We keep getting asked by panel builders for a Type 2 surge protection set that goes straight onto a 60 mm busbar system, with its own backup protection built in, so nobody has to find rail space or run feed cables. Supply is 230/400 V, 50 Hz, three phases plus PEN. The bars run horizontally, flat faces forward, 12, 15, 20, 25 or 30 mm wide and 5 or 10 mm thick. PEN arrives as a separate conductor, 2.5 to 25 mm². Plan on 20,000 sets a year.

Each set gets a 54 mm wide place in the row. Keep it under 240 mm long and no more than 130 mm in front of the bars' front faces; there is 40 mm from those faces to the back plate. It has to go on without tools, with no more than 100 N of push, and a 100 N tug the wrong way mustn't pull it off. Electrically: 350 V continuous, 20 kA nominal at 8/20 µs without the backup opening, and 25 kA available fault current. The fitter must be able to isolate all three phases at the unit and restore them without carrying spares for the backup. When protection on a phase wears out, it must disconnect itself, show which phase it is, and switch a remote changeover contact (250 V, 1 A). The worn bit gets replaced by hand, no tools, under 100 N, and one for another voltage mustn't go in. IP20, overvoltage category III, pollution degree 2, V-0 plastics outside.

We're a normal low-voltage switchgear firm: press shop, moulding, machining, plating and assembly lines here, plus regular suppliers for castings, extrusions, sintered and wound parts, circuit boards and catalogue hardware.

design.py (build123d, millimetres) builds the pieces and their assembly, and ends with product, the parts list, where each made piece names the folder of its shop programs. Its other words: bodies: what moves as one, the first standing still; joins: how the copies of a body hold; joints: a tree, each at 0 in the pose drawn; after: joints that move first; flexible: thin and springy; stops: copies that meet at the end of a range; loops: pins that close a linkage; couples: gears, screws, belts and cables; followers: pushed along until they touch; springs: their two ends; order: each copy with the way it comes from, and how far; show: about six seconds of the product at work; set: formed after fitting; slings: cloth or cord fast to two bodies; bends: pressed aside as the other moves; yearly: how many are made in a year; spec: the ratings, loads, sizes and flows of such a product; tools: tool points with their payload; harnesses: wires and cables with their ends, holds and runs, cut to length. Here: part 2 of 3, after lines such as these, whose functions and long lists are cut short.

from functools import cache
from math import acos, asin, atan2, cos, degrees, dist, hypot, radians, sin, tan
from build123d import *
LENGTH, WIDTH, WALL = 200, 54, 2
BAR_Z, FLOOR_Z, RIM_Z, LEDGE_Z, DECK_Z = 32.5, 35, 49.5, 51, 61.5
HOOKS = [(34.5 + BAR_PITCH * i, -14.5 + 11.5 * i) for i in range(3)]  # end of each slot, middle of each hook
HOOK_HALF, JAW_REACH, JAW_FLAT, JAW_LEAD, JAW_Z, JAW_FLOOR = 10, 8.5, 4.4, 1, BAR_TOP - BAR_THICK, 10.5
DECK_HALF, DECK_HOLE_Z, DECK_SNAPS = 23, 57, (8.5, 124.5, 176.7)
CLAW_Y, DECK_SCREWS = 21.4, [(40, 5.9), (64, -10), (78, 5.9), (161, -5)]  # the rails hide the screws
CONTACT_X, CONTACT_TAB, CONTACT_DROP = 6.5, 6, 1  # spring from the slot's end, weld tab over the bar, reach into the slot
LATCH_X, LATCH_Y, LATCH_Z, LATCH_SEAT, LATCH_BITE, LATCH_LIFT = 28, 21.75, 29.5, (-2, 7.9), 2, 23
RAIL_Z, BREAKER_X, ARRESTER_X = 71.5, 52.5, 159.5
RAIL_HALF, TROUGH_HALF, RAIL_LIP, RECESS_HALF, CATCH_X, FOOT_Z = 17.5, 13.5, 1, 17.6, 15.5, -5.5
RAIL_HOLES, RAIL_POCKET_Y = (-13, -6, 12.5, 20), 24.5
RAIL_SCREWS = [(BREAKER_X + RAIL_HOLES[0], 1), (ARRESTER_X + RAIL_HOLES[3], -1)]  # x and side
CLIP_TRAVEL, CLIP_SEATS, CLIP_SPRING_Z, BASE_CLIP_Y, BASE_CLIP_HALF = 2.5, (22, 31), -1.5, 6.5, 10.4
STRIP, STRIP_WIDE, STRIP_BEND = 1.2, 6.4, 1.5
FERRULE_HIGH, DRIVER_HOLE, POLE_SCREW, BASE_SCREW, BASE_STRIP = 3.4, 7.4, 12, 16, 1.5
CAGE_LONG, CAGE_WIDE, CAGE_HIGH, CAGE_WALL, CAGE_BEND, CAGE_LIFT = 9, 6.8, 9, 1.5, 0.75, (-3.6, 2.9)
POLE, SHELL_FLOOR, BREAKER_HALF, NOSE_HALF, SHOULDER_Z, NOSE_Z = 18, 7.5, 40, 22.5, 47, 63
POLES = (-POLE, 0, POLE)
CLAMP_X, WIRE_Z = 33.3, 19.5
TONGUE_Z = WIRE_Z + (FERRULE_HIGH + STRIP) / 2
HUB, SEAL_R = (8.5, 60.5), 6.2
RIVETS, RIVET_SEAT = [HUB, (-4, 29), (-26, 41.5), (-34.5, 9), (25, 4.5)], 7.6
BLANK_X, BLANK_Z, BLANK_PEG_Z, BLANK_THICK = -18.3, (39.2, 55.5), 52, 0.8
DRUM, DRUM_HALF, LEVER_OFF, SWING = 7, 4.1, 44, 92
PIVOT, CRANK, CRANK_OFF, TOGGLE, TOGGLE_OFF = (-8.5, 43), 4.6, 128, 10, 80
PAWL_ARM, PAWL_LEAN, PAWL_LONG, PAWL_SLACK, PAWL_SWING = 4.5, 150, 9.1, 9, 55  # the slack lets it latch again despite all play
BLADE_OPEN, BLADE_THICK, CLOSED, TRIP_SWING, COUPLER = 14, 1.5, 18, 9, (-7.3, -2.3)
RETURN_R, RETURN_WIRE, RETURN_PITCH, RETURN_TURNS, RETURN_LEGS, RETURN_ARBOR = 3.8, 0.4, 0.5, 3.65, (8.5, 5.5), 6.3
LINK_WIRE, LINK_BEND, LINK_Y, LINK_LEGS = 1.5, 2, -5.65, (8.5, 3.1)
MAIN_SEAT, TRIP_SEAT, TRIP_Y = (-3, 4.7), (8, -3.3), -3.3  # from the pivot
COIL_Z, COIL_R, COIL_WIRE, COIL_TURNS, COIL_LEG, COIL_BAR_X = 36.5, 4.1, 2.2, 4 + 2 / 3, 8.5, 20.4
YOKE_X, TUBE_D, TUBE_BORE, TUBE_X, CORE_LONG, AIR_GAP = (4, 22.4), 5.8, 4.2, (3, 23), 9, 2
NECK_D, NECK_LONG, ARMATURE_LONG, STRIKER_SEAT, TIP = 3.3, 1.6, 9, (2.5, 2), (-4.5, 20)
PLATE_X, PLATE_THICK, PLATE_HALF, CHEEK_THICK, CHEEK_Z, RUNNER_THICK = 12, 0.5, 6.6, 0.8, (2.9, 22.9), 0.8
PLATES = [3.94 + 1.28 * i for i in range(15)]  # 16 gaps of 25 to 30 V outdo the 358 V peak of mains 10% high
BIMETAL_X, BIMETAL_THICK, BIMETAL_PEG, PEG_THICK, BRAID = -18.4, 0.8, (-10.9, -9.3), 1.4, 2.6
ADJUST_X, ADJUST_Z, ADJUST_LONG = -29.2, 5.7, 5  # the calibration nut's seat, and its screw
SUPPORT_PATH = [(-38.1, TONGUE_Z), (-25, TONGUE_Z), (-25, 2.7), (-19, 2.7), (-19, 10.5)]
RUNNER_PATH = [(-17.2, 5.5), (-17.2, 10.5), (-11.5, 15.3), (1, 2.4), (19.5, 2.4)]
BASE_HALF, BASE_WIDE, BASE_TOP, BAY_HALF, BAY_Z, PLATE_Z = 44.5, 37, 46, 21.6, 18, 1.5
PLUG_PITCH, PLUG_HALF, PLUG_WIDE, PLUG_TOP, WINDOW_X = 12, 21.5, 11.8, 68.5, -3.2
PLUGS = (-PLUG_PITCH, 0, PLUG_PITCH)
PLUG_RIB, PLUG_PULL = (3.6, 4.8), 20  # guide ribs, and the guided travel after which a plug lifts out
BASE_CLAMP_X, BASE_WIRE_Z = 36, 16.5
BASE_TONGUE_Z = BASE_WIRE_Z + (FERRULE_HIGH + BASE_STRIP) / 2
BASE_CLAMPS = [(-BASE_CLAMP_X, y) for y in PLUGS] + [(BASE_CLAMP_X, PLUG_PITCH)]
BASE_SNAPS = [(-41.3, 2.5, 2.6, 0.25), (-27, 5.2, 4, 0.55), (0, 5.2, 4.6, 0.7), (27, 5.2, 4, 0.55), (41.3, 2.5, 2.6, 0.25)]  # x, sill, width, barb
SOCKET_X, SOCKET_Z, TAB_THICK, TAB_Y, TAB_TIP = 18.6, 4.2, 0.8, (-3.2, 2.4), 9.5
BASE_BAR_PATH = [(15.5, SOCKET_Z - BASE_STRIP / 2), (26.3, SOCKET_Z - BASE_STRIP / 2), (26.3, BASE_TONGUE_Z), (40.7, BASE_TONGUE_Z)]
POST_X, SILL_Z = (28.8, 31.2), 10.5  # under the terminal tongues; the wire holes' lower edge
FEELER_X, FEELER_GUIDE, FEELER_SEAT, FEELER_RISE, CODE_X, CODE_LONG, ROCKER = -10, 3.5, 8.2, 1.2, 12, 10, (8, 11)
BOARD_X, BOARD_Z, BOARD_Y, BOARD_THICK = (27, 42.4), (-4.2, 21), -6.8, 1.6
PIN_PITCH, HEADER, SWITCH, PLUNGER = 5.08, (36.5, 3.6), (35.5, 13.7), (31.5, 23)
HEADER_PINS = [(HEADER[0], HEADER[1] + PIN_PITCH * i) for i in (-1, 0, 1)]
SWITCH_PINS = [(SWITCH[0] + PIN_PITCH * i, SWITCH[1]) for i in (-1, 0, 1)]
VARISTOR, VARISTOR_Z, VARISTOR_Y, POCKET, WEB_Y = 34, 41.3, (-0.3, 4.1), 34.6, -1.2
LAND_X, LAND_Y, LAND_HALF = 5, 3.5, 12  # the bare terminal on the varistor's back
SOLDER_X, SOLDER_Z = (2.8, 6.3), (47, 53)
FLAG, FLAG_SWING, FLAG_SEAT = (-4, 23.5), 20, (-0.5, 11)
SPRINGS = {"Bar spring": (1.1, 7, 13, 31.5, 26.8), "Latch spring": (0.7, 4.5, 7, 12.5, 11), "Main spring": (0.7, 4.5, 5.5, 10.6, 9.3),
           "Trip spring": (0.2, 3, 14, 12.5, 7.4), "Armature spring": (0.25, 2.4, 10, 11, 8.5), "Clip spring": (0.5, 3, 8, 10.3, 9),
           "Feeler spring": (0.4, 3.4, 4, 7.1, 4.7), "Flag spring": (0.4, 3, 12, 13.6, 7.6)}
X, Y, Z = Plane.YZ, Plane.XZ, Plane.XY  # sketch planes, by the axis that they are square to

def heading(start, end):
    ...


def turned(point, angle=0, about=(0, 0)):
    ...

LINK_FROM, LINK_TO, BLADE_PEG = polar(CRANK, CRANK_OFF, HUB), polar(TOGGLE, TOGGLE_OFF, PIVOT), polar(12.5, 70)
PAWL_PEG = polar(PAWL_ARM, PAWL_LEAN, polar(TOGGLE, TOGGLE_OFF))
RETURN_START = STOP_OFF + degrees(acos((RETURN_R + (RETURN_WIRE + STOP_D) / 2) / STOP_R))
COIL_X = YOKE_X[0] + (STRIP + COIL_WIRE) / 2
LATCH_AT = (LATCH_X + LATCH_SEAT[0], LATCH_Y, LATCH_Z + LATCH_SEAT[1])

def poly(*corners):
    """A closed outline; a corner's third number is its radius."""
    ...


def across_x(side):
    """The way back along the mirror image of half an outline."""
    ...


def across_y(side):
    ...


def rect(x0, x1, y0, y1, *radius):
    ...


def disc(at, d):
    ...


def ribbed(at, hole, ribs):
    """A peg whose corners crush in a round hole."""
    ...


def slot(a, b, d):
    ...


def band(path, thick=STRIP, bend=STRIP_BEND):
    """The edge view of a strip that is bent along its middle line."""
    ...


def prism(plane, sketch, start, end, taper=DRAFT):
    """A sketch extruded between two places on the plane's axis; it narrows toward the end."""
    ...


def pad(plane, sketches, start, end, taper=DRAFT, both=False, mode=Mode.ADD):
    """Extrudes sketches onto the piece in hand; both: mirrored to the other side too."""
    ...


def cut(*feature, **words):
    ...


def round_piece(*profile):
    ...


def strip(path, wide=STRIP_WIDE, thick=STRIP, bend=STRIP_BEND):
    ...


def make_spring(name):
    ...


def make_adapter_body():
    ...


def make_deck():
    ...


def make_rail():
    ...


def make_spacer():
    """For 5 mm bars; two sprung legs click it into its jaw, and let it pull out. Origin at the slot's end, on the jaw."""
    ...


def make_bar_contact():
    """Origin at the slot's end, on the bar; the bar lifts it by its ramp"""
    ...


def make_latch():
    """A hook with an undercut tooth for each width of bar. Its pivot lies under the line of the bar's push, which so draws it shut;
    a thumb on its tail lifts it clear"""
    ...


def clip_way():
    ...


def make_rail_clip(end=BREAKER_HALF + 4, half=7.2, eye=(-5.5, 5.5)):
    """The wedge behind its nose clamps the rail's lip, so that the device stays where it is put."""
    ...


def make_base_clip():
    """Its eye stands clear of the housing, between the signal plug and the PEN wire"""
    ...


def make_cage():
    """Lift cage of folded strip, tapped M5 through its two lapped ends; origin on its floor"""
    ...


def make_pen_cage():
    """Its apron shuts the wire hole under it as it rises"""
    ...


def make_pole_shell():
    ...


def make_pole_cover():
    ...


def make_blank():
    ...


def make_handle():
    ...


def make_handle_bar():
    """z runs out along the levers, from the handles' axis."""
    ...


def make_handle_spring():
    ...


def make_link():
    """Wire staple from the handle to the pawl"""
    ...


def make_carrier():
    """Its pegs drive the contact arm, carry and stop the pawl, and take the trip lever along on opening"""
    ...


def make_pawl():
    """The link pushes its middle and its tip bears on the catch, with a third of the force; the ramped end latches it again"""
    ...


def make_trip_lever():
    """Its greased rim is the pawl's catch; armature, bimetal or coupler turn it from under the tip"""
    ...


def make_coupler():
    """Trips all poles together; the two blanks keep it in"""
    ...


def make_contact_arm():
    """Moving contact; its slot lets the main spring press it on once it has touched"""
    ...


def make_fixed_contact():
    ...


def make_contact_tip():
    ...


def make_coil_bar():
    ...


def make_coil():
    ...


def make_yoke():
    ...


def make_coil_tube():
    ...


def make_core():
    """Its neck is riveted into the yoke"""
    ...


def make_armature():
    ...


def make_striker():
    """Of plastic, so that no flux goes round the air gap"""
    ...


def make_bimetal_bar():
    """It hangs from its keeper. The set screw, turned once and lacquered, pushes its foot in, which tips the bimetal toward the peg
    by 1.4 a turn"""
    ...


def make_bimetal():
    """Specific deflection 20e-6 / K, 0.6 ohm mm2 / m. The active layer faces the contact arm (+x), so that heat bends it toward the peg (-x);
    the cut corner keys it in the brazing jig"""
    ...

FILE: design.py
def make_braid():
    """A slack loop from across the bimetal's back to the side of the contact arm"""
    x, y, aside = BIMETAL_X - BRAID / 2, (BLADE_THICK + BRAID) / 2, 5.5
    with BuildPart() as braid:
        with BuildLine():
            path = FilletPolyline((x, -2, 28), (x, aside, 28), (x, aside, 22), (-13.5, aside, 22), (-12.6, y, 30), (-11, y, 36), radius=2.8)
        with BuildSketch(Plane(path @ 0, z_dir=path % 0)):
            Circle(BRAID / 2)
        sweep()
    return braid.part


def make_arc_runner():
    return strip(RUNNER_PATH, thick=RUNNER_THICK)


def make_arc_plate():
    side = [(-6.2, 3.2, 0.5), (-6.2, PLATE_HALF, 0.5), (-2.5, PLATE_HALF), (-2.5, PLATE_HALF + CHEEK_THICK),
            (2.5, PLATE_HALF + CHEEK_THICK), (2.5, PLATE_HALF), (5, PLATE_HALF, 0.5)]
    return prism(Z, poly((-0.5, 0, 0.8), *side, *across_y(side)), -PLATE_THICK / 2, PLATE_THICK / 2)


def make_arc_cheek():
    with BuildPart() as cheek:
        pad(Z, rect(-4.5, 4.5, *CHEEK_Z), 0, CHEEK_THICK)
        cut(Z, [rect(-2.48, 2.48, z - PLATE_THICK / 2, z + PLATE_THICK / 2) for z in PLATES], 0, CHEEK_THICK)
    return cheek.part


# ---------------------------------------------------------------- arrester base
def housing_room():
    """Open below; a cell for each terminal"""
    inner, under = BASE_WIDE / 2 - 1.2, BAY_Z - 1.4
    clamp = BASE_TONGUE_Z + BASE_STRIP / 2
    with BuildPart() as room:
        pad(Z, rect(-43.2, 43.4, -inner, inner), FOOT_Z, under)
        pad(Z, rect(-46, 46, -inner, inner), FOOT_Z, PLATE_Z)
        pad(Z, [rect(s * 23.4, s * 41.3, -17.1, 17.1) for s in (-1, 1)], under, clamp)
        pad(Z, [rect(x - 5.2, x + 5.2, y - 5.1, y + 5.1) for x, y in BASE_CLAMPS], clamp, 43.7)
        cut(Z, [rect(x - 1, x + 1, y + s * 3.75, y + s * 5.5) for x, y in BASE_CLAMPS for s in (-1, 1)], 43.7, clamp + BASE_SCREW + 3.8)  # keep the screws down
        pad(Z, [rect(x * 0.66, x * 0.82, y - 5.1, y + 5.1) for x, y in BASE_CLAMPS], clamp, 42.3)
        pad(Z, rect(23.4, 43, -17.1, 5.1), under, 39.8)
        pad(Z, rect(25.5, 40.5, -16.8, 4.8), 39.8, 44)
    return room.part


def make_base_housing():
    side, end = BASE_WIDE / 2, BASE_HALF
    tower = [(end, 31), (end + 0.5, 32), (end + 0.5, 41.5, 0.5), (43, 42), (41.5, BASE_TOP, 1), (25, BASE_TOP, 2), (BAY_HALF + 0.25, 43.5), (BAY_HALF, BAY_Z)]
    with BuildPart() as housing:
        pad(Y, poly((-end, PLATE_Z), (-41.4, FOOT_Z, 2), (-19.5, FOOT_Z), (-17.75, -4), (-17.75, 0.1), (17.75, 0.1), (17.75, -4),
                    (19.5, FOOT_Z), (end, FOOT_Z, 3.5), *tower, *across_x(tower)), -side, side, 0)
        add(housing_room(), mode=Mode.SUBTRACT)
        pad(Z, rect(-43.6, -13.5, 5.3, 6.7), BAY_Z - 1.3, PLATE_Z, both=True)  # walls between the phases
        pad(Z, rect(-42, -22.5, 5.2, 6.8), 19.8, BAY_Z - 1.4, both=True)
        pad(Z, rect(ROCKER[0] - 1, ROCKER[0] + 1, 13.9, 17.5), BAY_Z - 1.4, ROCKER[1] + 1.7, both=True)  # keep the rocker down
        cut(Z, [disc(at, DRIVER_HOLE) for at in BASE_CLAMPS], BASE_TOP, 43.7)
        for x, y in BASE_CLAMPS:
            cut(X, rect(y - 3.8, y + 3.8, SILL_Z, BASE_WIRE_Z + 2, 0.6), x * 1.25, x * 1.14)
        cut(X, rect(-15.8, -8.3, 0, HEADER[1] + 7.9), end, 42.5)
        for y in PLUGS:  # bay floor
            tabs = [rect(x - 0.7, x + 0.7, y + TAB_Y[0] - 0.2, y + TAB_Y[1] + 0.2) for x in (-SOCKET_X, SOCKET_X)]
            cut(Z, rect(-BAY_HALF - 1, BAY_HALF + 1, y + PLUG_RIB[0] - 0.4, y + PLUG_RIB[1] + 0.4), BASE_TOP, BAY_Z, both=True)  # guide grooves
            cut(Z, tabs + [disc((FEELER_X, y), 2.7), disc((CODE_X, y), 6)], BAY_Z, BAY_Z - 1.4)
            cut(Z, disc((CODE_X, y), 7.5), BAY_Z, BAY_Z - 0.6)
        cut(Y, [rect(x - wide / 2, x + wide / 2, z, z + 2.8) for x, z, wide, _ in BASE_SNAPS], side, side - 1.5, both=True)
    return housing.part


def foot_tray():
    return prism(Z, poly((19.2, -15.8), (46, -15.8), (46, -8.3), (42.5, -8.3), (42.5, -5.2), (19.2, -5.2)), PLATE_Z, BOARD_Z[0])


def foot_tunnel():
    return prism(Y, clip_way(), BASE_CLIP_Y + BASE_CLIP_HALF + 0.2, BASE_CLIP_Y - BASE_CLIP_HALF - 0.2)


def make_base_foot():
    """Carries the works and snaps into the housing. It tilts about a fixed hook at the breaker's end; the clip is at the free end"""
    side, seat, (x, z) = BASE_WIDE / 2 - 1.4, SOCKET_Z - BASE_STRIP, ROCKER
    with BuildPart() as foot:
        pad(Y, poly((-44.4, PLATE_Z), (-41.4, FOOT_Z), (-17.5, FOOT_Z), (-15.7, -3.2), (-15.7, -2), (-16.3, -1.2), (-RECESS_HALF, -1.2), (-RECESS_HALF, 0),
                    (RECESS_HALF, 0), (RECESS_HALF, -4.2), (19, FOOT_Z), (BASE_HALF, FOOT_Z, 3.5), (BASE_HALF, PLATE_Z)), 0, side, both=True)
        cut(Y, rect(-40.3, -19.6, -4.2, 0.1), side, 0.7, both=True)
        add([foot_tray(), foot_tunnel()], mode=Mode.SUBTRACT)
        for at, sill, wide, barb in BASE_SNAPS:  # the stiff corners get only a locating pip
            pad(X, poly((15.9, 1), (17, 1), (17, sill), (side + barb, sill), (side + barb, sill + 0.6), (16.9, sill + 2.6), (16, sill + 2.6)),
                at - wide / 2 + 0.2, at + wide / 2 - 0.2, 0, both=True)
        for y in PLUGS:  # a notched post under each terminal tongue
            pad(Z, rect(-POST_X[1], -POST_X[0], y - 4.6, y + 4.6), 1, BASE_TONGUE_Z + 0.4)
            cut(Z, rect(-33, -27, y - 3.3, y + 3.3), BASE_TONGUE_Z + 1, BASE_TONGUE_Z - BASE_STRIP / 2)
        pad(Z, Pos(0.4, PLUG_PITCH) * rect(*POST_X, -4.5, 4.5), 1, BASE_TONGUE_Z - BASE_STRIP / 2)  # a fork lets 16 of stripped PEN wire in
        cut(Z, Pos(0.4, PLUG_PITCH) * rect(28, 33, -3.3, 3.3), BASE_TONGUE_Z, SILL_Z)
        for y in PLUGS:  # seats for the bars, guides for the feelers with cups for their springs
            pad(Z, [rect(s * 14.2, s * 19, y - 4.5, y + 4.5) for s in (-1, 1)], 1, 4)
            cut(Z, [rect(s * 15.4, s * 20, y - half, y + half) for s, half in ((-1, 3.3), (1, 5))], 4, seat)
            pad(Z, disc((FEELER_X, y), 5.8), 1, FEELER_GUIDE + 2)
            cut(Z, disc((FEELER_X, y), 3.7), FEELER_GUIDE + 2, FEELER_GUIDE)
            cut(Z, disc((FEELER_X, y), 2.3), FEELER_GUIDE, 0.8)
        pad(Z, rect(x - 3.2, x + 3.2, 13.9, 15.5), 1, z + 1.5, both=True)
        cut(Y, slot((x, z + 0.1), (x, z + 3), 3.2), 13.5, 16, both=True)
        pad(Z, [rect(25.6, 28.5, -9.8, -5), rect(40, 42.8, BOARD_Y, -5)], BOARD_Z[0], 6)
        cut(Z, rect(BOARD_X[0] - 0.1, 30, BOARD_Y - BOARD_THICK - 0.1, BOARD_Y + 0.1), 6, BOARD_Z[0])
    return foot.part


def make_phase_bar():
    return strip(BASE_BAR_PATH, thick=BASE_STRIP)


def make_pen_bridge():
    with BuildPart() as bridge:
        add(make_phase_bar())
        pad(Z, rect(BASE_BAR_PATH[0][0], 23, -2 * PLUG_PITCH - STRIP_WIDE / 2, 0), SOCKET_Z - BASE_STRIP, SOCKET_Z)
        pad(Z, Pos(0.4, 0) * rect(POST_X[0], POST_X[1] - 0.4, -4.5, 4.5), BASE_TONGUE_Z - BASE_STRIP / 2, BASE_TONGUE_Z + BASE_STRIP / 2)  # ears on the fork
    return bridge.part


def make_socket():
    """Lyre spring, drawn 0.2 a side into the plug's blade, for about 25 N"""
    side = [(3, 0.4), (3, 4), (0.6, 8.1), (0.6, 10), (1.6, 11.7)]
    return strip(across_x(side) + side, thick=0.8, bend=1.6)


def make_coding_insert():
    with BuildPart() as insert:  # its slot admits only plugs of the right voltage
        pad(Z, [disc((0, 0), 6.04), ribbed((0, 0), 6, 8)], 0, -3)
        pad(Z, disc((0, 0), 7.2), 0, -0.6)
        cut(Z, rect(-1.7, 1.7, WEB_Y - 0.2, 0.6), 0, -3)
    return insert.part


def make_feeler():
    """Held down by a sound plug's flag; when freed, its collar lifts the rocker"""
    seat, stop = FEELER_SEAT, BAY_Z - 1.4 - FEELER_RISE - 0.7  # the switch, not this shoulder, ends its rise
    return round_piece((0, 1.1), (1, 1.1), (1.1, seat), (4, seat), (4, seat + 1.4), (3, seat + 1.5), (1.8, seat + 1.5), (1.7, stop), (1.2, stop),
                       (1.15, BAY_Z + 2, 0.6), (0, BAY_Z + 2))


def make_rocker():
    """Common to the three feelers; its finger presses the switch"""
    x, z = PLUNGER[0] - ROCKER[0], PLUNGER[1] - ROCKER[1]
    with BuildPart() as rocker:
        for end in (-13.5, 13.5):
            pad(Y, [rect(-15.8, 0, -0.8, 0.8), disc((0, 0), 3.8)], -6, end)
        pad(Y, disc((0, 0), 3), 13.5, 15.6, both=True)
        pad(Y, poly((0, -1.5), (18.2, -1.5, 2), (18.2, z + 1), (15.7, z + 1), (15.7, 1.5, 1), (0, 1.5)), -7, -5)
        for end in (-12.8, -5):
            pad(Y, rect(15.7, x + 1.2, z, z + 2), -6, end)
    return rocker.part


def make_signal_board():
    with BuildPart() as board:
        pad(Z, rect(*BOARD_X, *BOARD_Z), 0, BOARD_THICK)
        cut(Z, [disc(at, 1.2) for at in HEADER_PINS + SWITCH_PINS], 0, BOARD_THICK)
    return board.part


# ---------------------------------------------------------------- plugs
def cap_room():
    with BuildPart() as room:
        pad(Z, rect(1.2 - PLUG_HALF, PLUG_HALF - 1.2, 0.9 - PLUG_WIDE / 2, PLUG_WIDE / 2 - 0.9), BAY_Z, PLUG_TOP)
        cut(Y, poly((-22, 63), (-18, 67.2), (0, 67.2), (10.5, 66), (15.5, 62.4), (22, 62.4), (22, 70), (-22, 70)), -6, 6, 0)
        pad(Z, slot((WINDOW_X, -2), (WINDOW_X, 2), 3), 67, PLUG_TOP + 0.5)
    return room.part


def make_plug_cap():
    end = PLUG_HALF
    with BuildPart() as cap:
        pad(Y, poly((-end, BAY_Z), (end, BAY_Z), (end, 63.7, 0.6), (16.3, 63.7, 1), (12, 67.5, 8), (-2, PLUG_TOP + 0.2, 60), (-end, PLUG_TOP - 0.2, 3.5)),
            0, PLUG_WIDE / 2, both=True)
        pad(Y, rect(-end - 0.7, end + 0.7, BAY_Z + 1, 43), *PLUG_RIB, both=True)  # guide ribs
        add(cap_room(), mode=Mode.SUBTRACT)
        cut(X, [rect(-4.8, 4.8, z, z + 1) for z in range(51, 65, 2)], -end, 0.4 - end)  # grip ribs
        for s in (-1, 1):  # snap windows, each in a tongue between two slits
            cut(X, rect(-1.7, 1.7, BAY_Z + 1.6, BAY_Z + 3.8), s * end, s * (end - 2))
            cut(X, rect(2.7, 3.4, BAY_Z, BAY_Z + 12), s * end, s * (end - 2), both=True)
    return cap.part


def frame_slots():
    """Through the frame's floor, for earth tab, line tab and feeler"""
    return [prism(Y, rect(x - half, x + half, BAY_Z - 1, BAY_Z + 1.7), start, end)
            for x, half, start, end in ((SOCKET_X, 0.5, 5, TAB_Y[0]), (-SOCKET_X, 0.5, -5, TAB_Y[1]), (FEELER_X, 1.5, -5, 1.6))]


def make_plug_frame():
    """A web with the varistor behind it and the disconnector in front"""
    back, top, seat = VARISTOR_Y[0], VARISTOR_Z + POCKET / 2, turned(FLAG_SEAT, 0, FLAG)
    x, z = seat[0] - SPRINGS["Flag spring"][4], seat[1]
    end = [(20.1, BAY_Z), (20.1, BAY_Z + 5), (19.2, BAY_Z + 5), (19.2, BAY_Z + 1.5)]
    inner, outer = POCKET / 2, SOCKET_X - TAB_THICK / 2
    with BuildPart() as frame:
        pad(Y, rect(-outer, outer, BAY_Z + 1, top + 1.1), WEB_Y, back)
        for y in (-4.8, 4.8):
            pad(Y, poly(*end, *across_x(end)), back, y)
        pad(Y, [poly((s * 20, BAY_Z + 1.6), (s * 20.8, BAY_Z + 1.6), (s * 20.8, BAY_Z + 2.1), (s * 20, BAY_Z + 3.6)) for s in (-1, 1)], -1.5, 1.5)
        pad(Y, rect(CODE_X - 1.5, CODE_X + 1.5, BAY_Z - CODE_LONG, BAY_Z + 1), WEB_Y, 0.4)  # the coding pin stops a wrong plug 3 short of the sockets
        pad(Y, [rect(-19.7, 19.7, top, top + 1.1), rect(-outer, -inner, 19, top + 1), rect(inner, outer, 19, VARISTOR_Z - LAND_HALF - 0.1),
                rect(inner, outer, VARISTOR_Z + LAND_HALF + 0.1, top + 1), rect(-5, 17.8, top - POCKET - 1, top - POCKET)], back, 4.5)
        pad(Y, [rect(-17.5, -16.4, top + 1, 67.1), rect(16.8, 17.9, top + 1, 62.3)], back, 4.3)  # the cap pushes the plug home by these
        pad(Y, [disc(FLAG, 3), disc(turned((5.3, 33), -FLAG_SWING, FLAG), 2),
                poly((x - 1.4, z - 2.7), (x + 1.5, z - 2.7), (x + 1.5, z - 1.7), (x, z - 1.7), (x, z + 1.7), (x + 1.5, z + 1.7), (x + 1.5, z + 2.7), (x - 1.4, z + 2.7))],
            WEB_Y, -4.6)
        cut(Y, [rect(SOLDER_X[0] - 0.2, SOLDER_X[1] + 0.2, SOLDER_Z[0] - 0.2, SOLDER_Z[1] + 0.2),
                rect(FEELER_X - 2.8, FEELER_X + 2, BAY_Z + 1.5, 24.3)], WEB_Y, back)
        add(frame_slots(), mode=Mode.SUBTRACT)
    return frame.part


def make_flag():
    """Slips between strip and varistor when the solder melts, leaves the window and frees the feeler"""
    back, (x, z) = WEB_Y - 0.1, FLAG_SEAT
    with BuildPart() as flag:
        pad(Y, poly((3, -2.8, 2), (4.3, 18), (4.3, 34), (3.3, 42.5), (-2, 42.5), (-10.5, 33, 3), (-7, 18), (x, 15), (x, 7), (-3, 2), (-7.5, -1.5),
                    (-7.5, -3.5), (-4.3, -3.5), (-3, -2.8)), back - 1, back)
        cut(Z, poly((4.3, back - 0.5), (3.4, back - 1), (4.3, back - 1)), 22.5, 30.5, 0)  # wedge under the strip
        pad(Y, [disc((0, 0), 5.4), poly((x, z - 3), (x + 1.5, z - 3), (x + 1.5, z + 3), (x, z + 3), (x - 1.2, z + 3), (x - 1.2, z + 2), (x, z + 1.7),
                                        (x, z - 1.7), (x - 1.2, z - 2.2), (x - 1.2, z - 3.1))], back, -4.3)
        pad(Y, rect(-2, 3.3, 41.5, 42.5), back, 3.8)
        pad(Y, rect(-7.5, -4.3, -3.5, -2.3), back, 1.4)
        cut(Y, disc((0, 0), 3.2), back, -4.3)
    return flag.part


def make_line_tab():
    a, b = TAB_Y
    return prism(X, poly((a, TAB_TIP, 1), (b, TAB_TIP, 1), (b, BAY_Z + 1.6), (4.2, BAY_Z + 1.6), (4.2, 58.5, 0.5),
                         (-1.3, 58.5, 0.5), (-1.3, BAY_Z + 8), (a, BAY_Z + 6)),
                 -SOCKET_X - TAB_THICK / 2, -SOCKET_X + TAB_THICK / 2)


def make_earth_tab():
    """Soldered on the bare terminal of the varistor's back electrode"""
    y = LAND_Y + TAB_THICK / 2
    with BuildPart() as blade:
        pad(Z, band([(LAND_X, y), (SOCKET_X, y), (SOCKET_X, TAB_Y[0])], TAB_THICK, 1), VARISTOR_Z - LAND_HALF, VARISTOR_Z + LAND_HALF, 0)
        pad(X, poly((TAB_Y[0], TAB_TIP, 1), (TAB_Y[1], TAB_TIP, 1), (TAB_Y[1], 26), (1.5, 27), (1.5, 30), (TAB_Y[0], 30)),
            SOCKET_X - TAB_THICK / 2, SOCKET_X + TAB_THICK / 2)
    return blade.part


def make_disconnect_strip():
    """Spring-hard, and formed 5 degrees open: it lifts 2 off the varistor when the solder melts"""
    x, y = -TAB_THICK / 2 - 0.2 - SOCKET_X, WEB_Y - 0.2
    return prism(Z, band([(x, 3), (x, -2.65), (-0.7, -2.65), (1.5, y), (SOLDER_X[1], y)], 0.4, 1), *SOLDER_Z, 0)


# ---------------------------------------------------------------- bought parts
def make_varistor():
    """Coated, but for a tinned terminal on each electrode"""
    with BuildPart() as varistor:
        pad(Y, rect(-VARISTOR / 2, VARISTOR / 2, VARISTOR_Z - VARISTOR / 2, VARISTOR_Z + VARISTOR / 2, 4), *VARISTOR_Y, 0)
        pad(Y, rect(*SOLDER_X, *SOLDER_Z), VARISTOR_Y[0], WEB_Y)
        cut(Y, Pos(0, VARISTOR_Z) * rect(LAND_X - 0.5, VARISTOR / 2, -LAND_HALF - 0.5, LAND_HALF + 0.5), VARISTOR_Y[1], LAND_Y)
    return varistor.part


def make_screw(d, long, head, high):
    with BuildPart() as screw:
        add(round_piece((0, -long), (0.38 * d, -long), (d / 2, 0.12 * d - long), (d / 2, 0), (head / 2, 0), (head / 2, high, high / 2), (0, high)))
        cut(Z, [rect(-a * d, a * d, -b * d, b * d) for a, b in ((0.5, 0.1), (0.1, 0.5))], high, high * 0.35)
    return screw.part


def make_pin(d, start, end):
    return prism(Z, disc((0, 0), d), start, end, 0)


def make_calibration_nut():
    with BuildPart() as nut:
        with BuildSketch():
            RegularPolygon(2, 6, major_radius=False)
            Circle(1, mode=Mode.SUBTRACT)
        extrude(amount=1.6)
    return nut.part


def make_rivet():
    seat = POLE + RIVET_SEAT
    side = [(1.25, seat), (2.3, seat), (2.3, seat + 0.7, 0.5), (0.95, seat + 0.7, 0.5)]
    return round_piece(*side, *across_y(side))


def make_ferrule():
    """As crimped; the lead leaves toward +x."""
    with BuildPart() as ferrule:
        add(Rot(0, 90, 0) * round_piece((0, 0), (2.9, 0), (4, 1.2), (4, 6.5), (3.6, 6.5), (3.1, 1), (0, 1)))
        pad(X, rect(-1.8, 1.8, -FERRULE_HIGH / 2, FERRULE_HIGH / 2, 0.6), 0, -12, 0)
    return ferrule.part


def make_header():
    with BuildPart() as header:
        pad(Z, rect(HEADER[0] - 1.2, BASE_HALF, HEADER[1] - 7.8, HEADER[1] + 7.8), BOARD_THICK, BOARD_THICK + 7.25, 0)
        cut(X, rect(HEADER[1] - 7, HEADER[1] + 7, 2.5, 8), BASE_HALF, 38, 0)
        pad(Z, [disc(at, 1.1) for at in HEADER_PINS], BOARD_THICK, -1)
    return header.part


def make_signal_plug():
    with BuildPart() as plug:
        pad(X, rect(HEADER[1] - 7, HEADER[1] + 7, 2.47, 8.03), BASE_HALF, 38, 0)
        pad(X, rect(HEADER[1] - 8.3, HEADER[1] + 8.3, -0.4, 10.7, 0.8), BASE_HALF, BASE_HALF + 7, 0)
        chamfer(plug.faces().sort_by(Axis.X)[-1].edges(), 0.5)
        cut(X, [rect(y - 1.3, y + 1.3, 7, 9.4) for _, y in HEADER_PINS], BASE_HALF + 7, BASE_HALF + 1, 0)
        cut(Z, [disc((BASE_HALF + 3.3, y), 3) for _, y in HEADER_PINS], -0.4, 2)
    return plug.part


def make_switch():
    with BuildPart() as switch:
        pad(Z, rect(SWITCH[0] - 6.4, SWITCH[0] + 6.4, PLUNGER[1] - 7.7, PLUNGER[1] - 1.2), BOARD_THICK, BOARD_THICK + 5.8, 0)
        cut(Y, disc((PLUNGER[0], 4.5), 1.7), PLUNGER[1], PLUNGER[1] - 4, 0)
        pad(Z, [disc(at, 1.1) for at in SWITCH_PINS], 5, -1, 0)
        pad(Z, [rect(x - 0.4, x + 0.4, y, y + 2) for x, y in SWITCH_PINS], 4.2, 4.8)
    return switch.part


def make_switch_plunger():
    return prism(Y, disc((PLUNGER[0], 4.5), 1.6), PLUNGER[1], PLUNGER[1] - 3)


# ---------------------------------------------------------------- places
def breaker(at=(0, 0), y=0):
    return BREAKER_X + at[0], y, RAIL_Z + at[1]


def arrester(at=(0, 0), y=0):
    return ARRESTER_X + at[0], y, RAIL_Z + at[1]


def in_poles(piece, at=(0, 0), y=0, turn=Rot()):
    return [Pos(breaker(at, pole + y)) * turn * piece for pole in POLES]


def in_plugs(piece, at=(0, 0), y=0, turn=Rot()):
    return [Pos(arrester(at, plug + y)) * turn * piece for plug in PLUGS]


RIGHT, LEFT, FRONT, ABOUT = Rot(0, 90, 0), Rot(0, -90, 0), Rot(90, 0, 0), Rot(0, 0, 180)  # where a piece's z points
LEAD_SKEWS = [Rot(0, 0, degrees(atan2(b - a, ARRESTER_X - BASE_CLAMP_X - BREAKER_X - CLAMP_X))) for a, b in zip(POLES, PLUGS)]
FERRULES = ([Pos(breaker((-BREAKER_HALF, WIRE_Z), y)) * ABOUT for y in POLES]
            + [Pos(breaker((CLAMP_X, WIRE_Z), y)) * skew * Pos(7.4, 0, 0) for y, skew in zip(POLES, LEAD_SKEWS)]
            + [Pos(arrester((-BASE_CLAMP_X, BASE_WIRE_Z), y)) * skew * ABOUT * Pos(9.2, 0, 0) for y, skew in zip(PLUGS, LEAD_SKEWS)])
FERRULES[:3] = [place * Pos(0.6, 0, 0) for place in FERRULES[:3]]
ON_BOARD = Pos(arrester(y=BOARD_Y)) * FRONT
MAIN_AT, TRIP_AT, FLAG_AT = turned(MAIN_SEAT, 0, PIVOT), turned(TRIP_SEAT, 0, PIVOT), turned(FLAG_SEAT, 0, FLAG)
ARMATURE_AT = (TUBE_X[0] + CORE_LONG + AIR_GAP, COIL_Z)

if __name__ == "__main__":
    rail, spacer, contact, cage, ferrule, blank = make_rail(), make_spacer(), make_bar_contact(), make_cage(), make_ferrule(), make_blank()
    plate, cheek, rivet, socket = make_arc_plate(), make_arc_cheek(), make_rivet(), make_socket()
    rail_screw, pole_screw, base_screw = make_screw(2.9, 9.5, 5.5, 2.4), make_screw(5, POLE_SCREW, 9.5, 3.7), make_screw(5, BASE_SCREW, 9.5, 3.7)
    spring = {name: make_spring(name) for name in SPRINGS}
    assembly = Compound(children=[
        Pos() * make_adapter_body(),  # Adapter body-1
        Pos() * make_deck(),  # Deck-1
        *[Pos(x, y, JAW_Z) * spacer for x, y in HOOKS],  # Spacer
        *[Pos(x, y, BAR_Z) * contact for x, y in HOOKS],  # Bar contact
        *[Pos(x + CONTACT_X, y, BAR_Z - CONTACT_DROP + STRIP) * spring["Bar spring"] for x, y in HOOKS],  # Bar spring
        Pos(LATCH_X, LATCH_Y, LATCH_Z) * make_latch(),  # Latch-1
        Pos(LATCH_AT) * LEFT * spring["Latch spring"],  # Latch spring-1
        *[Pos(*at, RIM_Z + WALL) * rail_screw for at in DECK_SCREWS],  # Deck screw
        *[Pos(at) * rail for at in (breaker(), arrester())],  # Rail
        *[Pos(x, s * RAIL_POCKET_Y, DECK_HOLE_Z) * Rot(-90 * s, 0, 0) * rail_screw for x, s in RAIL_SCREWS],  # Rail screw
        *in_poles(make_pole_shell()),  # Pole shell
        *in_poles(make_pole_cover()),  # Pole cover
        *[Pos(breaker(at)) * FRONT * rivet for at in RIVETS],  # Rivet
        Pos(breaker((BLANK_X, 0), -1.5 * POLE)) * blank,  # Blank-1
        Pos(breaker((BLANK_X, 0), 1.5 * POLE)) * ABOUT * blank,  # Blank-2
        *in_poles(make_handle(), HUB),  # Handle
        Pos(breaker(HUB)) * Rot(0, 90 - LEVER_OFF, 0) * make_handle_bar(),  # Handle bar-1
        *in_poles(make_handle_spring(), HUB, 6.2, FRONT * Rot(0, 0, RETURN_START)),  # Handle spring
        *in_poles(make_link(), LINK_FROM, LINK_Y, Rot(0, -heading(LINK_FROM, LINK_TO), 0)),  # Link
        *in_poles(make_pin(2, 0, 16), PIVOT, 8, FRONT),  # Pivot pin
        *in_poles(make_carrier(), PIVOT),  # Carrier
        *in_poles(make_pawl(), turned(PAWL_PEG, 0, PIVOT)),  # Pawl
        *in_poles(make_contact_arm(), PIVOT),  # Contact arm
        *in_poles(make_trip_lever(), PIVOT),  # Trip lever
        Pos(breaker(turned(COUPLER, -CLOSED, PIVOT))) * make_coupler(),  # Coupler-1
        *in_poles(spring["Main spring"], MAIN_AT, 0, LEFT),  # Main spring
        *in_poles(spring["Trip spring"], TRIP_AT, TRIP_Y, Rot(180, 0, 0)),  # Trip spring
        *in_poles(make_fixed_contact()),  # Fixed contact
        *in_poles(make_contact_tip(), TIP, 0, LEFT),  # Contact tip
        *in_poles(make_coil(), (COIL_X, COIL_Z), 0, RIGHT * Rot(0, 0, 60)),  # Coil
        *in_poles(make_coil_bar()),  # Coil bar
        *in_poles(make_yoke()),  # Yoke
        *in_poles(make_coil_tube(), (TUBE_X[0], COIL_Z), 0, RIGHT),  # Coil tube
        *in_poles(make_core(), (TUBE_X[0], COIL_Z), 0, RIGHT),  # Core
        *in_poles(make_armature(), ARMATURE_AT, 0, RIGHT),  # Armature
        *in_poles(make_striker(), ARMATURE_AT, 0, RIGHT),  # Striker
        *in_poles(spring["Armature spring"], ARMATURE_AT, 0, LEFT),  # Armature spring
        *in_poles(make_bimetal_bar()),  # Bimetal bar
        *in_poles(make_bimetal()),  # Bimetal
        *in_poles(make_calibration_nut(), (ADJUST_X, ADJUST_Z), 0, RIGHT * Rot(0, 0, 90)),  # Calibration nut
        *in_poles(make_pin(2, 0, -ADJUST_LONG), (SUPPORT_PATH[1][0] - STRIP / 2 - ADJUST_LONG, ADJUST_Z), 0, LEFT),  # Calibration screw
        *in_poles(make_braid()),  # Braid
        *in_poles(make_arc_runner()),  # Arc runner
        *[copy for z in PLATES for copy in in_poles(plate, (PLATE_X, z))],  # Arc plate
        *[copy for y in (-PLATE_HALF, PLATE_HALF + CHEEK_THICK) for copy in in_poles(cheek, (PLATE_X, 0), y, FRONT)],  # Arc cheek
        *[copy for x in (-CLAMP_X, CLAMP_X) for copy in in_poles(cage, (x, WIRE_Z - FERRULE_HIGH / 2))],  # Cage
        *[copy for x in (-CLAMP_X, CLAMP_X) for copy in in_poles(pole_screw, (x, TONGUE_Z + STRIP / 2 + POLE_SCREW))],  # Breaker screw
        *in_poles(make_rail_clip())[::2],  # Rail clip
        *in_poles(spring["Clip spring"], (CLIP_SEATS[0], CLIP_SPRING_Z), 0, RIGHT)[::2],  # Clip spring
        *[place * ferrule for place in FERRULES],  # Ferrule
        Pos(arrester()) * make_base_housing(),  # Base housing-1
        Pos(arrester()) * make_base_foot(),  # Base foot-1
        Pos(arrester(y=BASE_CLIP_Y)) * make_base_clip(),  # Base clip-1
        Pos(arrester((CLIP_SEATS[0], CLIP_SPRING_Z), BASE_CLIP_Y)) * RIGHT * spring["Clip spring"],  # Clip spring-3
        *in_plugs(cage, (-BASE_CLAMP_X, BASE_WIRE_Z - FERRULE_HIGH / 2)),  # Cage
        Pos(arrester((BASE_CLAMP_X, BASE_WIRE_Z - FERRULE_HIGH / 2), PLUG_PITCH)) * make_pen_cage(),  # PEN cage-1
        *[Pos(arrester((x, BASE_TONGUE_Z + BASE_STRIP / 2 + BASE_SCREW), y)) * base_screw for x, y in BASE_CLAMPS],  # Base screw
        *in_plugs(make_phase_bar(), turn=ABOUT),  # Phase bar
        Pos(arrester(y=PLUG_PITCH)) * make_pen_bridge(),  # PEN bridge-1
        *[copy for x in (-SOCKET_X, SOCKET_X) for copy in in_plugs(socket, (x, SOCKET_Z))],  # Socket
        *in_plugs(make_coding_insert(), (CODE_X, BAY_Z)),  # Coding insert
        *in_plugs(make_feeler(), (FEELER_X, 0)),  # Feeler
        *in_plugs(spring["Feeler spring"], (FEELER_X, FEELER_GUIDE)),  # Feeler spring
        Pos(arrester(ROCKER)) * make_rocker(),  # Rocker-1
        ON_BOARD * make_signal_board(),  # Signal board-1
        ON_BOARD * make_header(),  # Header-1
        ON_BOARD * make_switch(),  # Switch-1
        ON_BOARD * make_switch_plunger(),  # Switch plunger-1
        ON_BOARD * make_signal_plug(),  # Signal plug-1
        *in_plugs(make_plug_cap()),  # Plug cap
        *in_plugs(make_plug_frame()),  # Plug frame
        *in_plugs(make_varistor()),  # Varistor
        *in_plugs(make_line_tab()),  # Line tab
        *in_plugs(make_earth_tab()),  # Earth tab
        *in_plugs(make_disconnect_strip()),  # Disconnect strip
        *in_plugs(make_flag(), FLAG),  # Flag
        *in_plugs(spring["Flag spring"], FLAG_AT, -2.9, LEFT),  # Flag spring
    ])


# ---------------------------------------------------------------- product
GREY, NYLON, FILLED, PBT, COPPER, STEEL = "#d5d6d3 plastic", "PA6 V0", "PA6-GF30 V0", "PBT-GF30 V0", "copper ETP", "steel DC01"

MADE = [(FILLED, GREY, "Adapter body, Deck, Latch, Pole shell, Pole cover"), (FILLED, "#332b2b plastic", "Rail"), (FILLED, "black plastic", "Spacer, Pawl"),
        (FILLED, "#1b222e plastic", "Handle, Handle bar"), (NYLON, "#b9bab2 plastic", "Blank"), (NYLON, GREY, "Rail clip, Base clip"),
        (PBT, "white plastic", "Carrier, Trip lever, Coil tube, Striker, Feeler, Rocker"), (PBT, GREY, "Base housing, Base foot, Plug cap"),
        (PBT, "red plastic", "Plug frame, Coding insert"), ("vulcanised fibre", "red plastic", "Arc cheek"), (PBT, "#12301c plastic", "Flag"),
        (COPPER, "tin", "Phase bar, PEN bridge, Line tab, Earth tab"), (COPPER, "silver", "Bar contact, Contact arm"),
        (COPPER, "copper", "Fixed contact, Coil bar, Bimetal bar"), ("enamelled copper wire", "copper", "Coil"), ("silver contact AgSnO2", "silver", "Contact tip"),
        ("phosphor bronze", "tin", "Socket"), ("beryllium copper", "tin", "Disconnect strip"),
        (STEEL, "zinc steel", "Yoke, Cage, PEN cage"), (STEEL, "nickel", "Arc plate, Arc runner"), ("bimetal strip steel", "steel", "Bimetal"),
        ("cold-heading steel C10C", "zinc steel", "Core, Armature"), ("hard-drawn stainless steel 304", "stainless steel", "Link"),
        ("pultruded GRP", "white plastic", "Coupler"), ("FR4", "green plastic", "Signal board"),
        ("spring steel", "steel", ", ".join(["Handle spring", *SPRINGS]))]
MICROSWITCH = "changeover microswitch 12.8 x 6.5 x 5.8, 0.75 N, 250 V 1 A, angled PCB pins"
PHASES = (1, 2, 3)
UNLATCH, THREAD = 1.7, 0.8 / 360  # the striker's stroke that frees the pawls; a cage's lift a degree
AMPS = 32  # the breaker's rating; the set carries no load current
UP, DOWN, EAST, WEST, NEAR, FAR = (0, 0, 1), (0, 0, -1), (1, 0, 0), (-1, 0, 0), (0, -1, 0), (0, 1, 0)


def copies(names, *numbers):
    return [f"{name}-{i}" for name in names.split(", ") for i in numbers]


def put(what, way=UP, travel=30):
    return {"put": what if isinstance(what, list) else [what], "from": way, "travel": travel}


def group(name, first, *steps):
    return {"group": name, "steps": [{"put": [first]}, *steps]}


def joint(name, kind, at, axis, span, on="frame", **words):
    return {"name": name, "type": kind, "on": on, "moves": name, "at": at, "axis": axis, "range": span, **words}


def seated(copy, body, at, way, other="frame"):
    """A coil spring from its seat on a body, along a way, to its other seat."""
    return {"copy": copy, "from": [body, at], "to": [other, tuple(Vector(at) + Vector(way) * SPRINGS[copy[:-2]][4])]}


def pawls(angle):
    return {f"pawl {i}": angle for i in PHASES}


def terminal(cage, screw, way):
    return put(cage, way, 15), put(screw)


def pole_steps(i):
    clips = {1: [1], 2: [], 3: [2]}[i]  # only the outer poles have one
    return [
        group(f"magnet {i}", f"Coil tube-{i}", *[put(c, WEST) for c in copies("Armature, Striker, Armature spring, Core", i)]),
        group(f"release {i}", f"Fixed contact-{i}", put(f"Contact tip-{i}", WEST), put(f"Coil-{i}", EAST), put(f"Coil bar-{i}", EAST), put(f"Yoke-{i}"),
              put(f"@magnet {i}", EAST), *terminal(f"Cage-{i + 3}", f"Breaker screw-{i + 3}", EAST)),
        group(f"thermal {i}", f"Bimetal bar-{i}", put(f"Bimetal-{i}", EAST), put(f"Arc runner-{i}", EAST), put(f"Braid-{i}", FAR), put(f"Contact arm-{i}", NEAR),
              *terminal(f"Cage-{i}", f"Breaker screw-{i}", WEST)),
        group(f"adjuster {i}", f"Calibration nut-{i}", put(f"Calibration screw-{i}", WEST)),
        group(f"chute {i}", f"Arc cheek-{i + 3}", put(copies("Arc plate", *range(i, 3 * len(PLATES) + 1, 3)), NEAR), put(f"Arc cheek-{i}", NEAR)),
        *[group(f"slider {n}", f"Rail clip-{n}", put(f"Clip spring-{n}")) for n in clips],
        group(f"pole {i}", f"Pole shell-{i}", *[put(f"@{name} {i}", NEAR) for name in ("adjuster", "release", "thermal", "chute")], *[put(f"@slider {n}", NEAR) for n in clips],
              *[put(c, NEAR) for c in copies("Pivot pin, Main spring, Carrier, Trip lever, Trip spring, Pawl, Handle spring, Handle, Link, Pole cover", i)])]


def plug_steps(i):
    return [group(f"disc {i}", f"Varistor-{i}", put(f"Earth tab-{i}", FAR)), group(f"strip {i}", f"Line tab-{i}", put(f"Disconnect strip-{i}", NEAR)),
            group(f"plug {i}", f"Plug frame-{i}", put(f"@disc {i}", FAR), put(f"Flag-{i}", NEAR), put(f"@strip {i}", NEAR), put(f"Flag spring-{i}", NEAR),
                  put(f"Plug cap-{i}", UP, 55))]


def lead_end(n):
    place = FERRULES[n - 1]
    return {"on": f"Cage-{n}", "drawn": f"Ferrule-{n}", "by": "ferrule", "at": tuple((place * Pos(2, 0, 0)).position), "out": tuple(place.x_axis.direction)}


def return_tip(y, moving):
    tip = turned((RETURN_R, RETURN_LEGS[1] if moving else -RETURN_LEGS[0]), RETURN_START + 360 * RETURN_TURNS * moving, HUB)
    return breaker(tip, y + 6.2 - RETURN_PITCH * RETURN_TURNS * moving)


product = {
    "name": "Type 2 surge protection set with backup breaker, on a 60 mm busbar adapter",
    "yearly": 20000,
    "pieces": {
        **{name: {"folder": name.lower().replace(" ", "_"), "material": material, "finish": finish}
           | ({"flexible": True} if name in ("Socket", "Disconnect strip", "Handle spring") else {})
           for material, finish, names in MADE for name in names.split(", ")},
        "Rail screw": {"bought": "TAPPING 2.9x9.5"}, "Deck screw": {"bought": "TAPPING 2.9x9.5"},
        "Breaker screw": {"bought": "ISO7045 M5x12 8.8"}, "Base screw": {"bought": "ISO7045 M5x16 8.8"},
        "Calibration screw": {"bought": "ISO4026 M2x5"}, "Calibration nut": {"bought": "ISO4032 M2"}, "Pivot pin": {"bought": "ISO2338 2x16"},
        "Rivet": {"bought": "tubular rivet 2.5 x 0.3 x 53, DIN 7340", "material": "steel", "finish": "zinc steel", "grams": 1, "set": True},
        "Ferrule": {"bought": "insulated ferrule 10 mm2 x 12, DIN 46228-4", "material": "copper", "finish": "black plastic", "grams": 0.6},
        "Braid": {"bought": "bare copper rope 4 mm2 of 0.05 strands, DIN 46438, 31 long", "material": "braided copper cord", "finish": "copper", "grams": 1},
        "Varistor": {"bought": "coated varistor disc 34 x 34 x 4.4 with two bare tinned terminals, 350 V AC, 20 kA, 0.05 W",
                     "material": "ceramic ZnO varistor", "finish": "blue paint", "grams": 23},
        "Header": {"bought": "angled PCB header, 3 poles, 5.08 mm, 250 V", "material": "PA6", "finish": "#4fae55 plastic", "grams": 1},
        "Signal plug": {"bought": "pluggable screw connector, 3 poles, 5.08 mm, 1.5 mm2, 250 V", "material": "PA6", "finish": "#4fae55 plastic", "grams": 2.5},
        "Switch": {"bought": MICROSWITCH, "material": "pbt", "finish": "black plastic", "grams": 0.5},
        "Switch plunger": {"bought": MICROSWITCH, "material": "pbt", "finish": "red plastic", "grams": 0.01}},
    "bodies": {
        "frame": ["Adapter body-1"], "handle": ["Handle bar-1", *copies("Handle", *PHASES)], "trip": ["Coupler-1", *copies("Trip lever", *PHASES)],
        "clip 1": ["Rail clip-1"], "clip 2": ["Rail clip-2"], "clip 3": ["Base clip-1"], "latch": ["Latch-1"], "rocker": ["Rocker-1"], "plunger": ["Switch plunger-1"],
        "PEN screw": ["Base screw-4"], "PEN cage": ["PEN cage-1"],
        **{f"{body} {i}": copies(names, i) for i in PHASES for body, names in (
            ("link", "Link"), ("carrier", "Carrier"), ("pawl", "Pawl"), ("contact", "Contact arm"), ("striker", "Armature, Striker"), ("feeler", "Feeler"),
            ("plug", "Plug frame, Plug cap, Varistor, Line tab, Earth tab, Disconnect strip, Flag spring"), ("flag", "Flag"))}},
    "joins": [
        ["Deck-1", "Adapter body-1", "snap"], ["Base housing-1", "Base foot-1", "snap"], ["Blank-1", "Pole cover-1", "press"], ["Blank-2", "Pole shell-3", "press"],
        ["Header-1", "Signal board-1", "solder"], ["Switch-1", "Signal board-1", "solder"],
        ["Signal plug-1", "Header-1", "press"],  # it plugs on, and pulls off by hand
        *[[f"Rivet-{n + 1}", "Pole shell-3", "stake"] for n in range(len(RIVETS))],
        *[[f"Arc plate-{n + 1}", f"Arc cheek-{n % 3 + side}", "press"] for n in range(3 * len(PLATES)) for side in (1, 4)],
        *[join for i in PHASES for join in (
            [f"Spacer-{i}", "Adapter body-1", "snap"],  # a ramped detent: it pulls out for 10 mm bars
            [f"Handle-{i}", "Handle bar-1", "press"], ["Coupler-1", f"Trip lever-{i}", "press"],
            [f"Coding insert-{i}", "Base housing-1", "press"], [f"Socket-{i + 3}", "PEN bridge-1", "weld"])],
        *[[*copies(pair, i), how] for i in PHASES for how, pairs in (
            ("weld", ("Coil, Fixed contact", "Coil, Coil bar", "Socket, Phase bar", "Disconnect strip, Line tab")),  # resistance welds
            ("solder", ("Contact tip, Fixed contact", "Bimetal, Bimetal bar", "Arc runner, Bimetal",
                        "Braid, Bimetal", "Braid, Contact arm")),  # resistance-brazed
            ("solder", ("Earth tab, Varistor", "Disconnect strip, Varistor")),  # the strip's solder melts at 140 C
            ("stake", ("Core, Yoke",)),  # the neck is drawn as it is before peening
            ("press", ("Coil tube, Yoke", "Striker, Armature")), ("snap", ("Plug cap, Plug frame",))) for pair in pairs]],
    "joints": [
        joint("handle", "hinge", breaker(HUB), NEAR, [0, SWING]),
        joint("trip", "hinge", breaker(PIVOT), FAR, [-CLOSED - 2, TRIP_SWING]),
        joint("latch", "hinge", (LATCH_X, LATCH_Y, LATCH_Z), NEAR, [0, LATCH_LIFT]),
        *[joint(f"clip {i}", "slide", breaker((CATCH_X, -3), y), EAST, [0, CLIP_TRAVEL]) for i, y in enumerate(POLES[::2], 1)],
        joint("clip 3", "slide", arrester((CATCH_X, -3), BASE_CLIP_Y), EAST, [0, CLIP_TRAVEL - 0.1]),
        joint("PEN screw", "hinge", arrester((BASE_CLAMP_X, BASE_TOP - 4), PLUG_PITCH), DOWN, [lift / THREAD for lift in CAGE_LIFT]),
        joint("PEN cage", "slide", arrester((BASE_CLAMP_X, BASE_WIRE_Z), PLUG_PITCH), UP, CAGE_LIFT),
        joint("rocker", "hinge", arrester(ROCKER), FAR, [0, 2.6]),
        joint("plunger", "slide", arrester(PLUNGER, BOARD_Y - 4.5), DOWN, [0, 1.1]),
        *[j for i, pole, plug in zip(PHASES, POLES, PLUGS) for j in (
            joint(f"link {i}", "hinge", breaker(LINK_FROM, pole), FAR, [0, 118], "handle"),
            joint(f"carrier {i}", "hinge", breaker(PIVOT, pole), NEAR, [0, 27]),
            joint(f"pawl {i}", "hinge", breaker(turned(PAWL_PEG, 0, PIVOT), pole), FAR, [0, PAWL_SWING], f"carrier {i}",
                  after={"handle": SWING, "striker 1": UNLATCH} | ({"pawl 1": PAWL_SWING} if i > 1 else {})),
            joint(f"contact {i}", "hinge", breaker(turned(BLADE_PEG, 0, PIVOT), pole), FAR, [0, 8.6], f"carrier {i}"),
            joint(f"striker {i}", "slide", breaker(ARMATURE_AT, pole), WEST, [0, AIR_GAP], after={"striker 1": AIR_GAP} if i > 1 else {}),
            joint(f"feeler {i}", "slide", arrester((FEELER_X, FEELER_SEAT), plug), UP, [0, FEELER_RISE]),
            joint(f"plug {i}", "slide", arrester((0, BAY_Z), plug), UP, [0, PLUG_PULL], comes_out=True, holds_by=copies("Socket, Line tab", i)),
            # The strip holds the flag only until its solder melts, and that join then parts for good
            joint(f"flag {i}", "hinge", arrester(FLAG, plug), FAR, [0, FLAG_SWING], f"plug {i}", holds_by=copies("Disconnect strip, Flag", i)))]],
    "stops": [{"joint": name, "at": at, "between": pair} for name, at, pair in (
        ("handle", 0, ["Handle-1", "Pole shell-1"]), ("handle", SWING, ["Handle-1", "Pole shell-1"]),
        ("latch", 0, ["Latch-1", "Adapter body-1"]), ("latch", LATCH_LIFT, ["Latch-1", "Adapter body-1"]),
        *[(f"flag {i}", FLAG_SWING, copies("Flag, Plug frame", i)) for i in PHASES], *[(f"striker {i}", AIR_GAP, copies("Armature, Core", i)) for i in PHASES])],
    "loops": [{"between": [f"pawl {i}", f"link {i}"], "at": breaker(LINK_TO, y + TRIP_Y), "axis": FAR} for i, y in zip(PHASES, POLES)],
    "couples": [{"follows": "PEN cage", "drive": "PEN screw", "ratio": THREAD, "between": ["PEN cage-1", "Base screw-4"]}],
    "followers": [
        {"joint": "trip", "between": copies("Trip lever, Carrier, Striker, Bimetal, Pawl", 1), "toward": -1},
        *[{"joint": f"contact {i}", "between": copies("Contact arm, Contact tip", i), "toward": -1} for i in PHASES],
        *[{"joint": f"feeler {i}", "between": copies("Feeler, Flag", i), "toward": 1} for i in PHASES],
        {"joint": "rocker", "between": ["Rocker-1", *copies("Feeler", *PHASES)], "toward": -1},
        {"joint": "plunger", "between": ["Switch plunger-1", "Rocker-1"], "toward": -1}],
    "bends": [copies("Disconnect strip, Flag", i) for i in PHASES],
    "springs": [
        seated("Latch spring-1", "latch", LATCH_AT, WEST),
        *[seated(f"Clip spring-{i}", f"clip {i}", breaker((CLIP_SEATS[0], CLIP_SPRING_Z), y), EAST) for i, y in enumerate(POLES[::2], 1)],
        seated("Clip spring-3", "clip 3", arrester((CLIP_SEATS[0], CLIP_SPRING_Z), BASE_CLIP_Y), EAST),
        *[s for i, pole, plug in zip(PHASES, POLES, PLUGS) for s in (
            seated(f"Main spring-{i}", f"contact {i}", breaker(MAIN_AT, pole), WEST),
            seated(f"Trip spring-{i}", "trip", breaker(TRIP_AT, pole + TRIP_Y), DOWN),
            seated(f"Armature spring-{i}", f"striker {i}", breaker(ARMATURE_AT, pole), WEST),
            seated(f"Feeler spring-{i}", f"feeler {i}", arrester((FEELER_X, FEELER_SEAT), plug), DOWN),
            seated(f"Flag spring-{i}", f"flag {i}", arrester(FLAG_AT, plug - 2.9), WEST, f"plug {i}"),
            {"copy": f"Handle spring-{i}", "from": ["frame", return_tip(pole, False)], "to": ["handle", return_tip(pole, True)]})]],
    "slings": [[f"Braid-{i}", "frame", f"contact {i}"] for i in PHASES],
    "order": [
        *[step for i in PHASES for step in pole_steps(i) + plug_steps(i)],
        group("breaker", "@pole 3", put("@pole 2", NEAR), put("@pole 1", NEAR), put(copies("Rivet", 1, 2, 3, 4, 5), NEAR, 60), put("Coupler-1", NEAR, 60),
              put("Blank-1", NEAR), put("Blank-2", FAR), put("Handle bar-1", (cos(radians(LEVER_OFF)), 0, sin(radians(LEVER_OFF))))),
        *[group(f"phase {i}", f"Phase bar-{i}", put(f"Socket-{i}"), *terminal(f"Cage-{i + 6}", f"Base screw-{i}", WEST)) for i in PHASES],
        group("PEN", "PEN bridge-1", put(copies("Socket", 4, 5, 6)), *terminal("PEN cage-1", "Base screw-4", EAST)),
        group("board", "Signal board-1", put("Header-1", NEAR), put(["Switch-1", "Switch plunger-1"], NEAR)),
        group("slider 3", "Base clip-1", put("Clip spring-3")),
        group("base", "Base foot-1", put("@slider 3", FAR), *[put(f"@phase {i}") for i in PHASES], put("@PEN"), put("@board"),
              put(copies("Feeler spring", *PHASES)), put(copies("Feeler", *PHASES)), put("Rocker-1"), put("Base housing-1", UP, 55),
              put(copies("Coding insert", *PHASES)), put("Signal plug-1", EAST)),
        group("hook", "Latch-1", put("Latch spring-1", WEST)),
        {"put": ["Adapter body-1"]}, put(copies("Spacer", *PHASES), EAST, 12), put(copies("Bar contact", *PHASES)), put(copies("Bar spring", *PHASES)),
        put("@hook"), put("Deck-1"), put(copies("Deck screw", 1, 2, 3, 4)), put("Rail-1", EAST, 170), put("Rail screw-1", FAR),
        put("@breaker", NEAR, 60), put(copies("Ferrule", 1, 2, 3), WEST, 14), *[put(f"Ferrule-{n}", lead_end(n)["out"], 14) for n in (4, 5, 6)],
        group("wired base", "Rail-2", put("@base", NEAR, 50), *[put(f"Ferrule-{n}", lead_end(n)["out"], 14) for n in (7, 8, 9)]),
        put("@wired base", EAST, 65), put("Rail screw-2", NEAR),
        *[put(f"@plug {i}", UP, 45) for i in PHASES]],
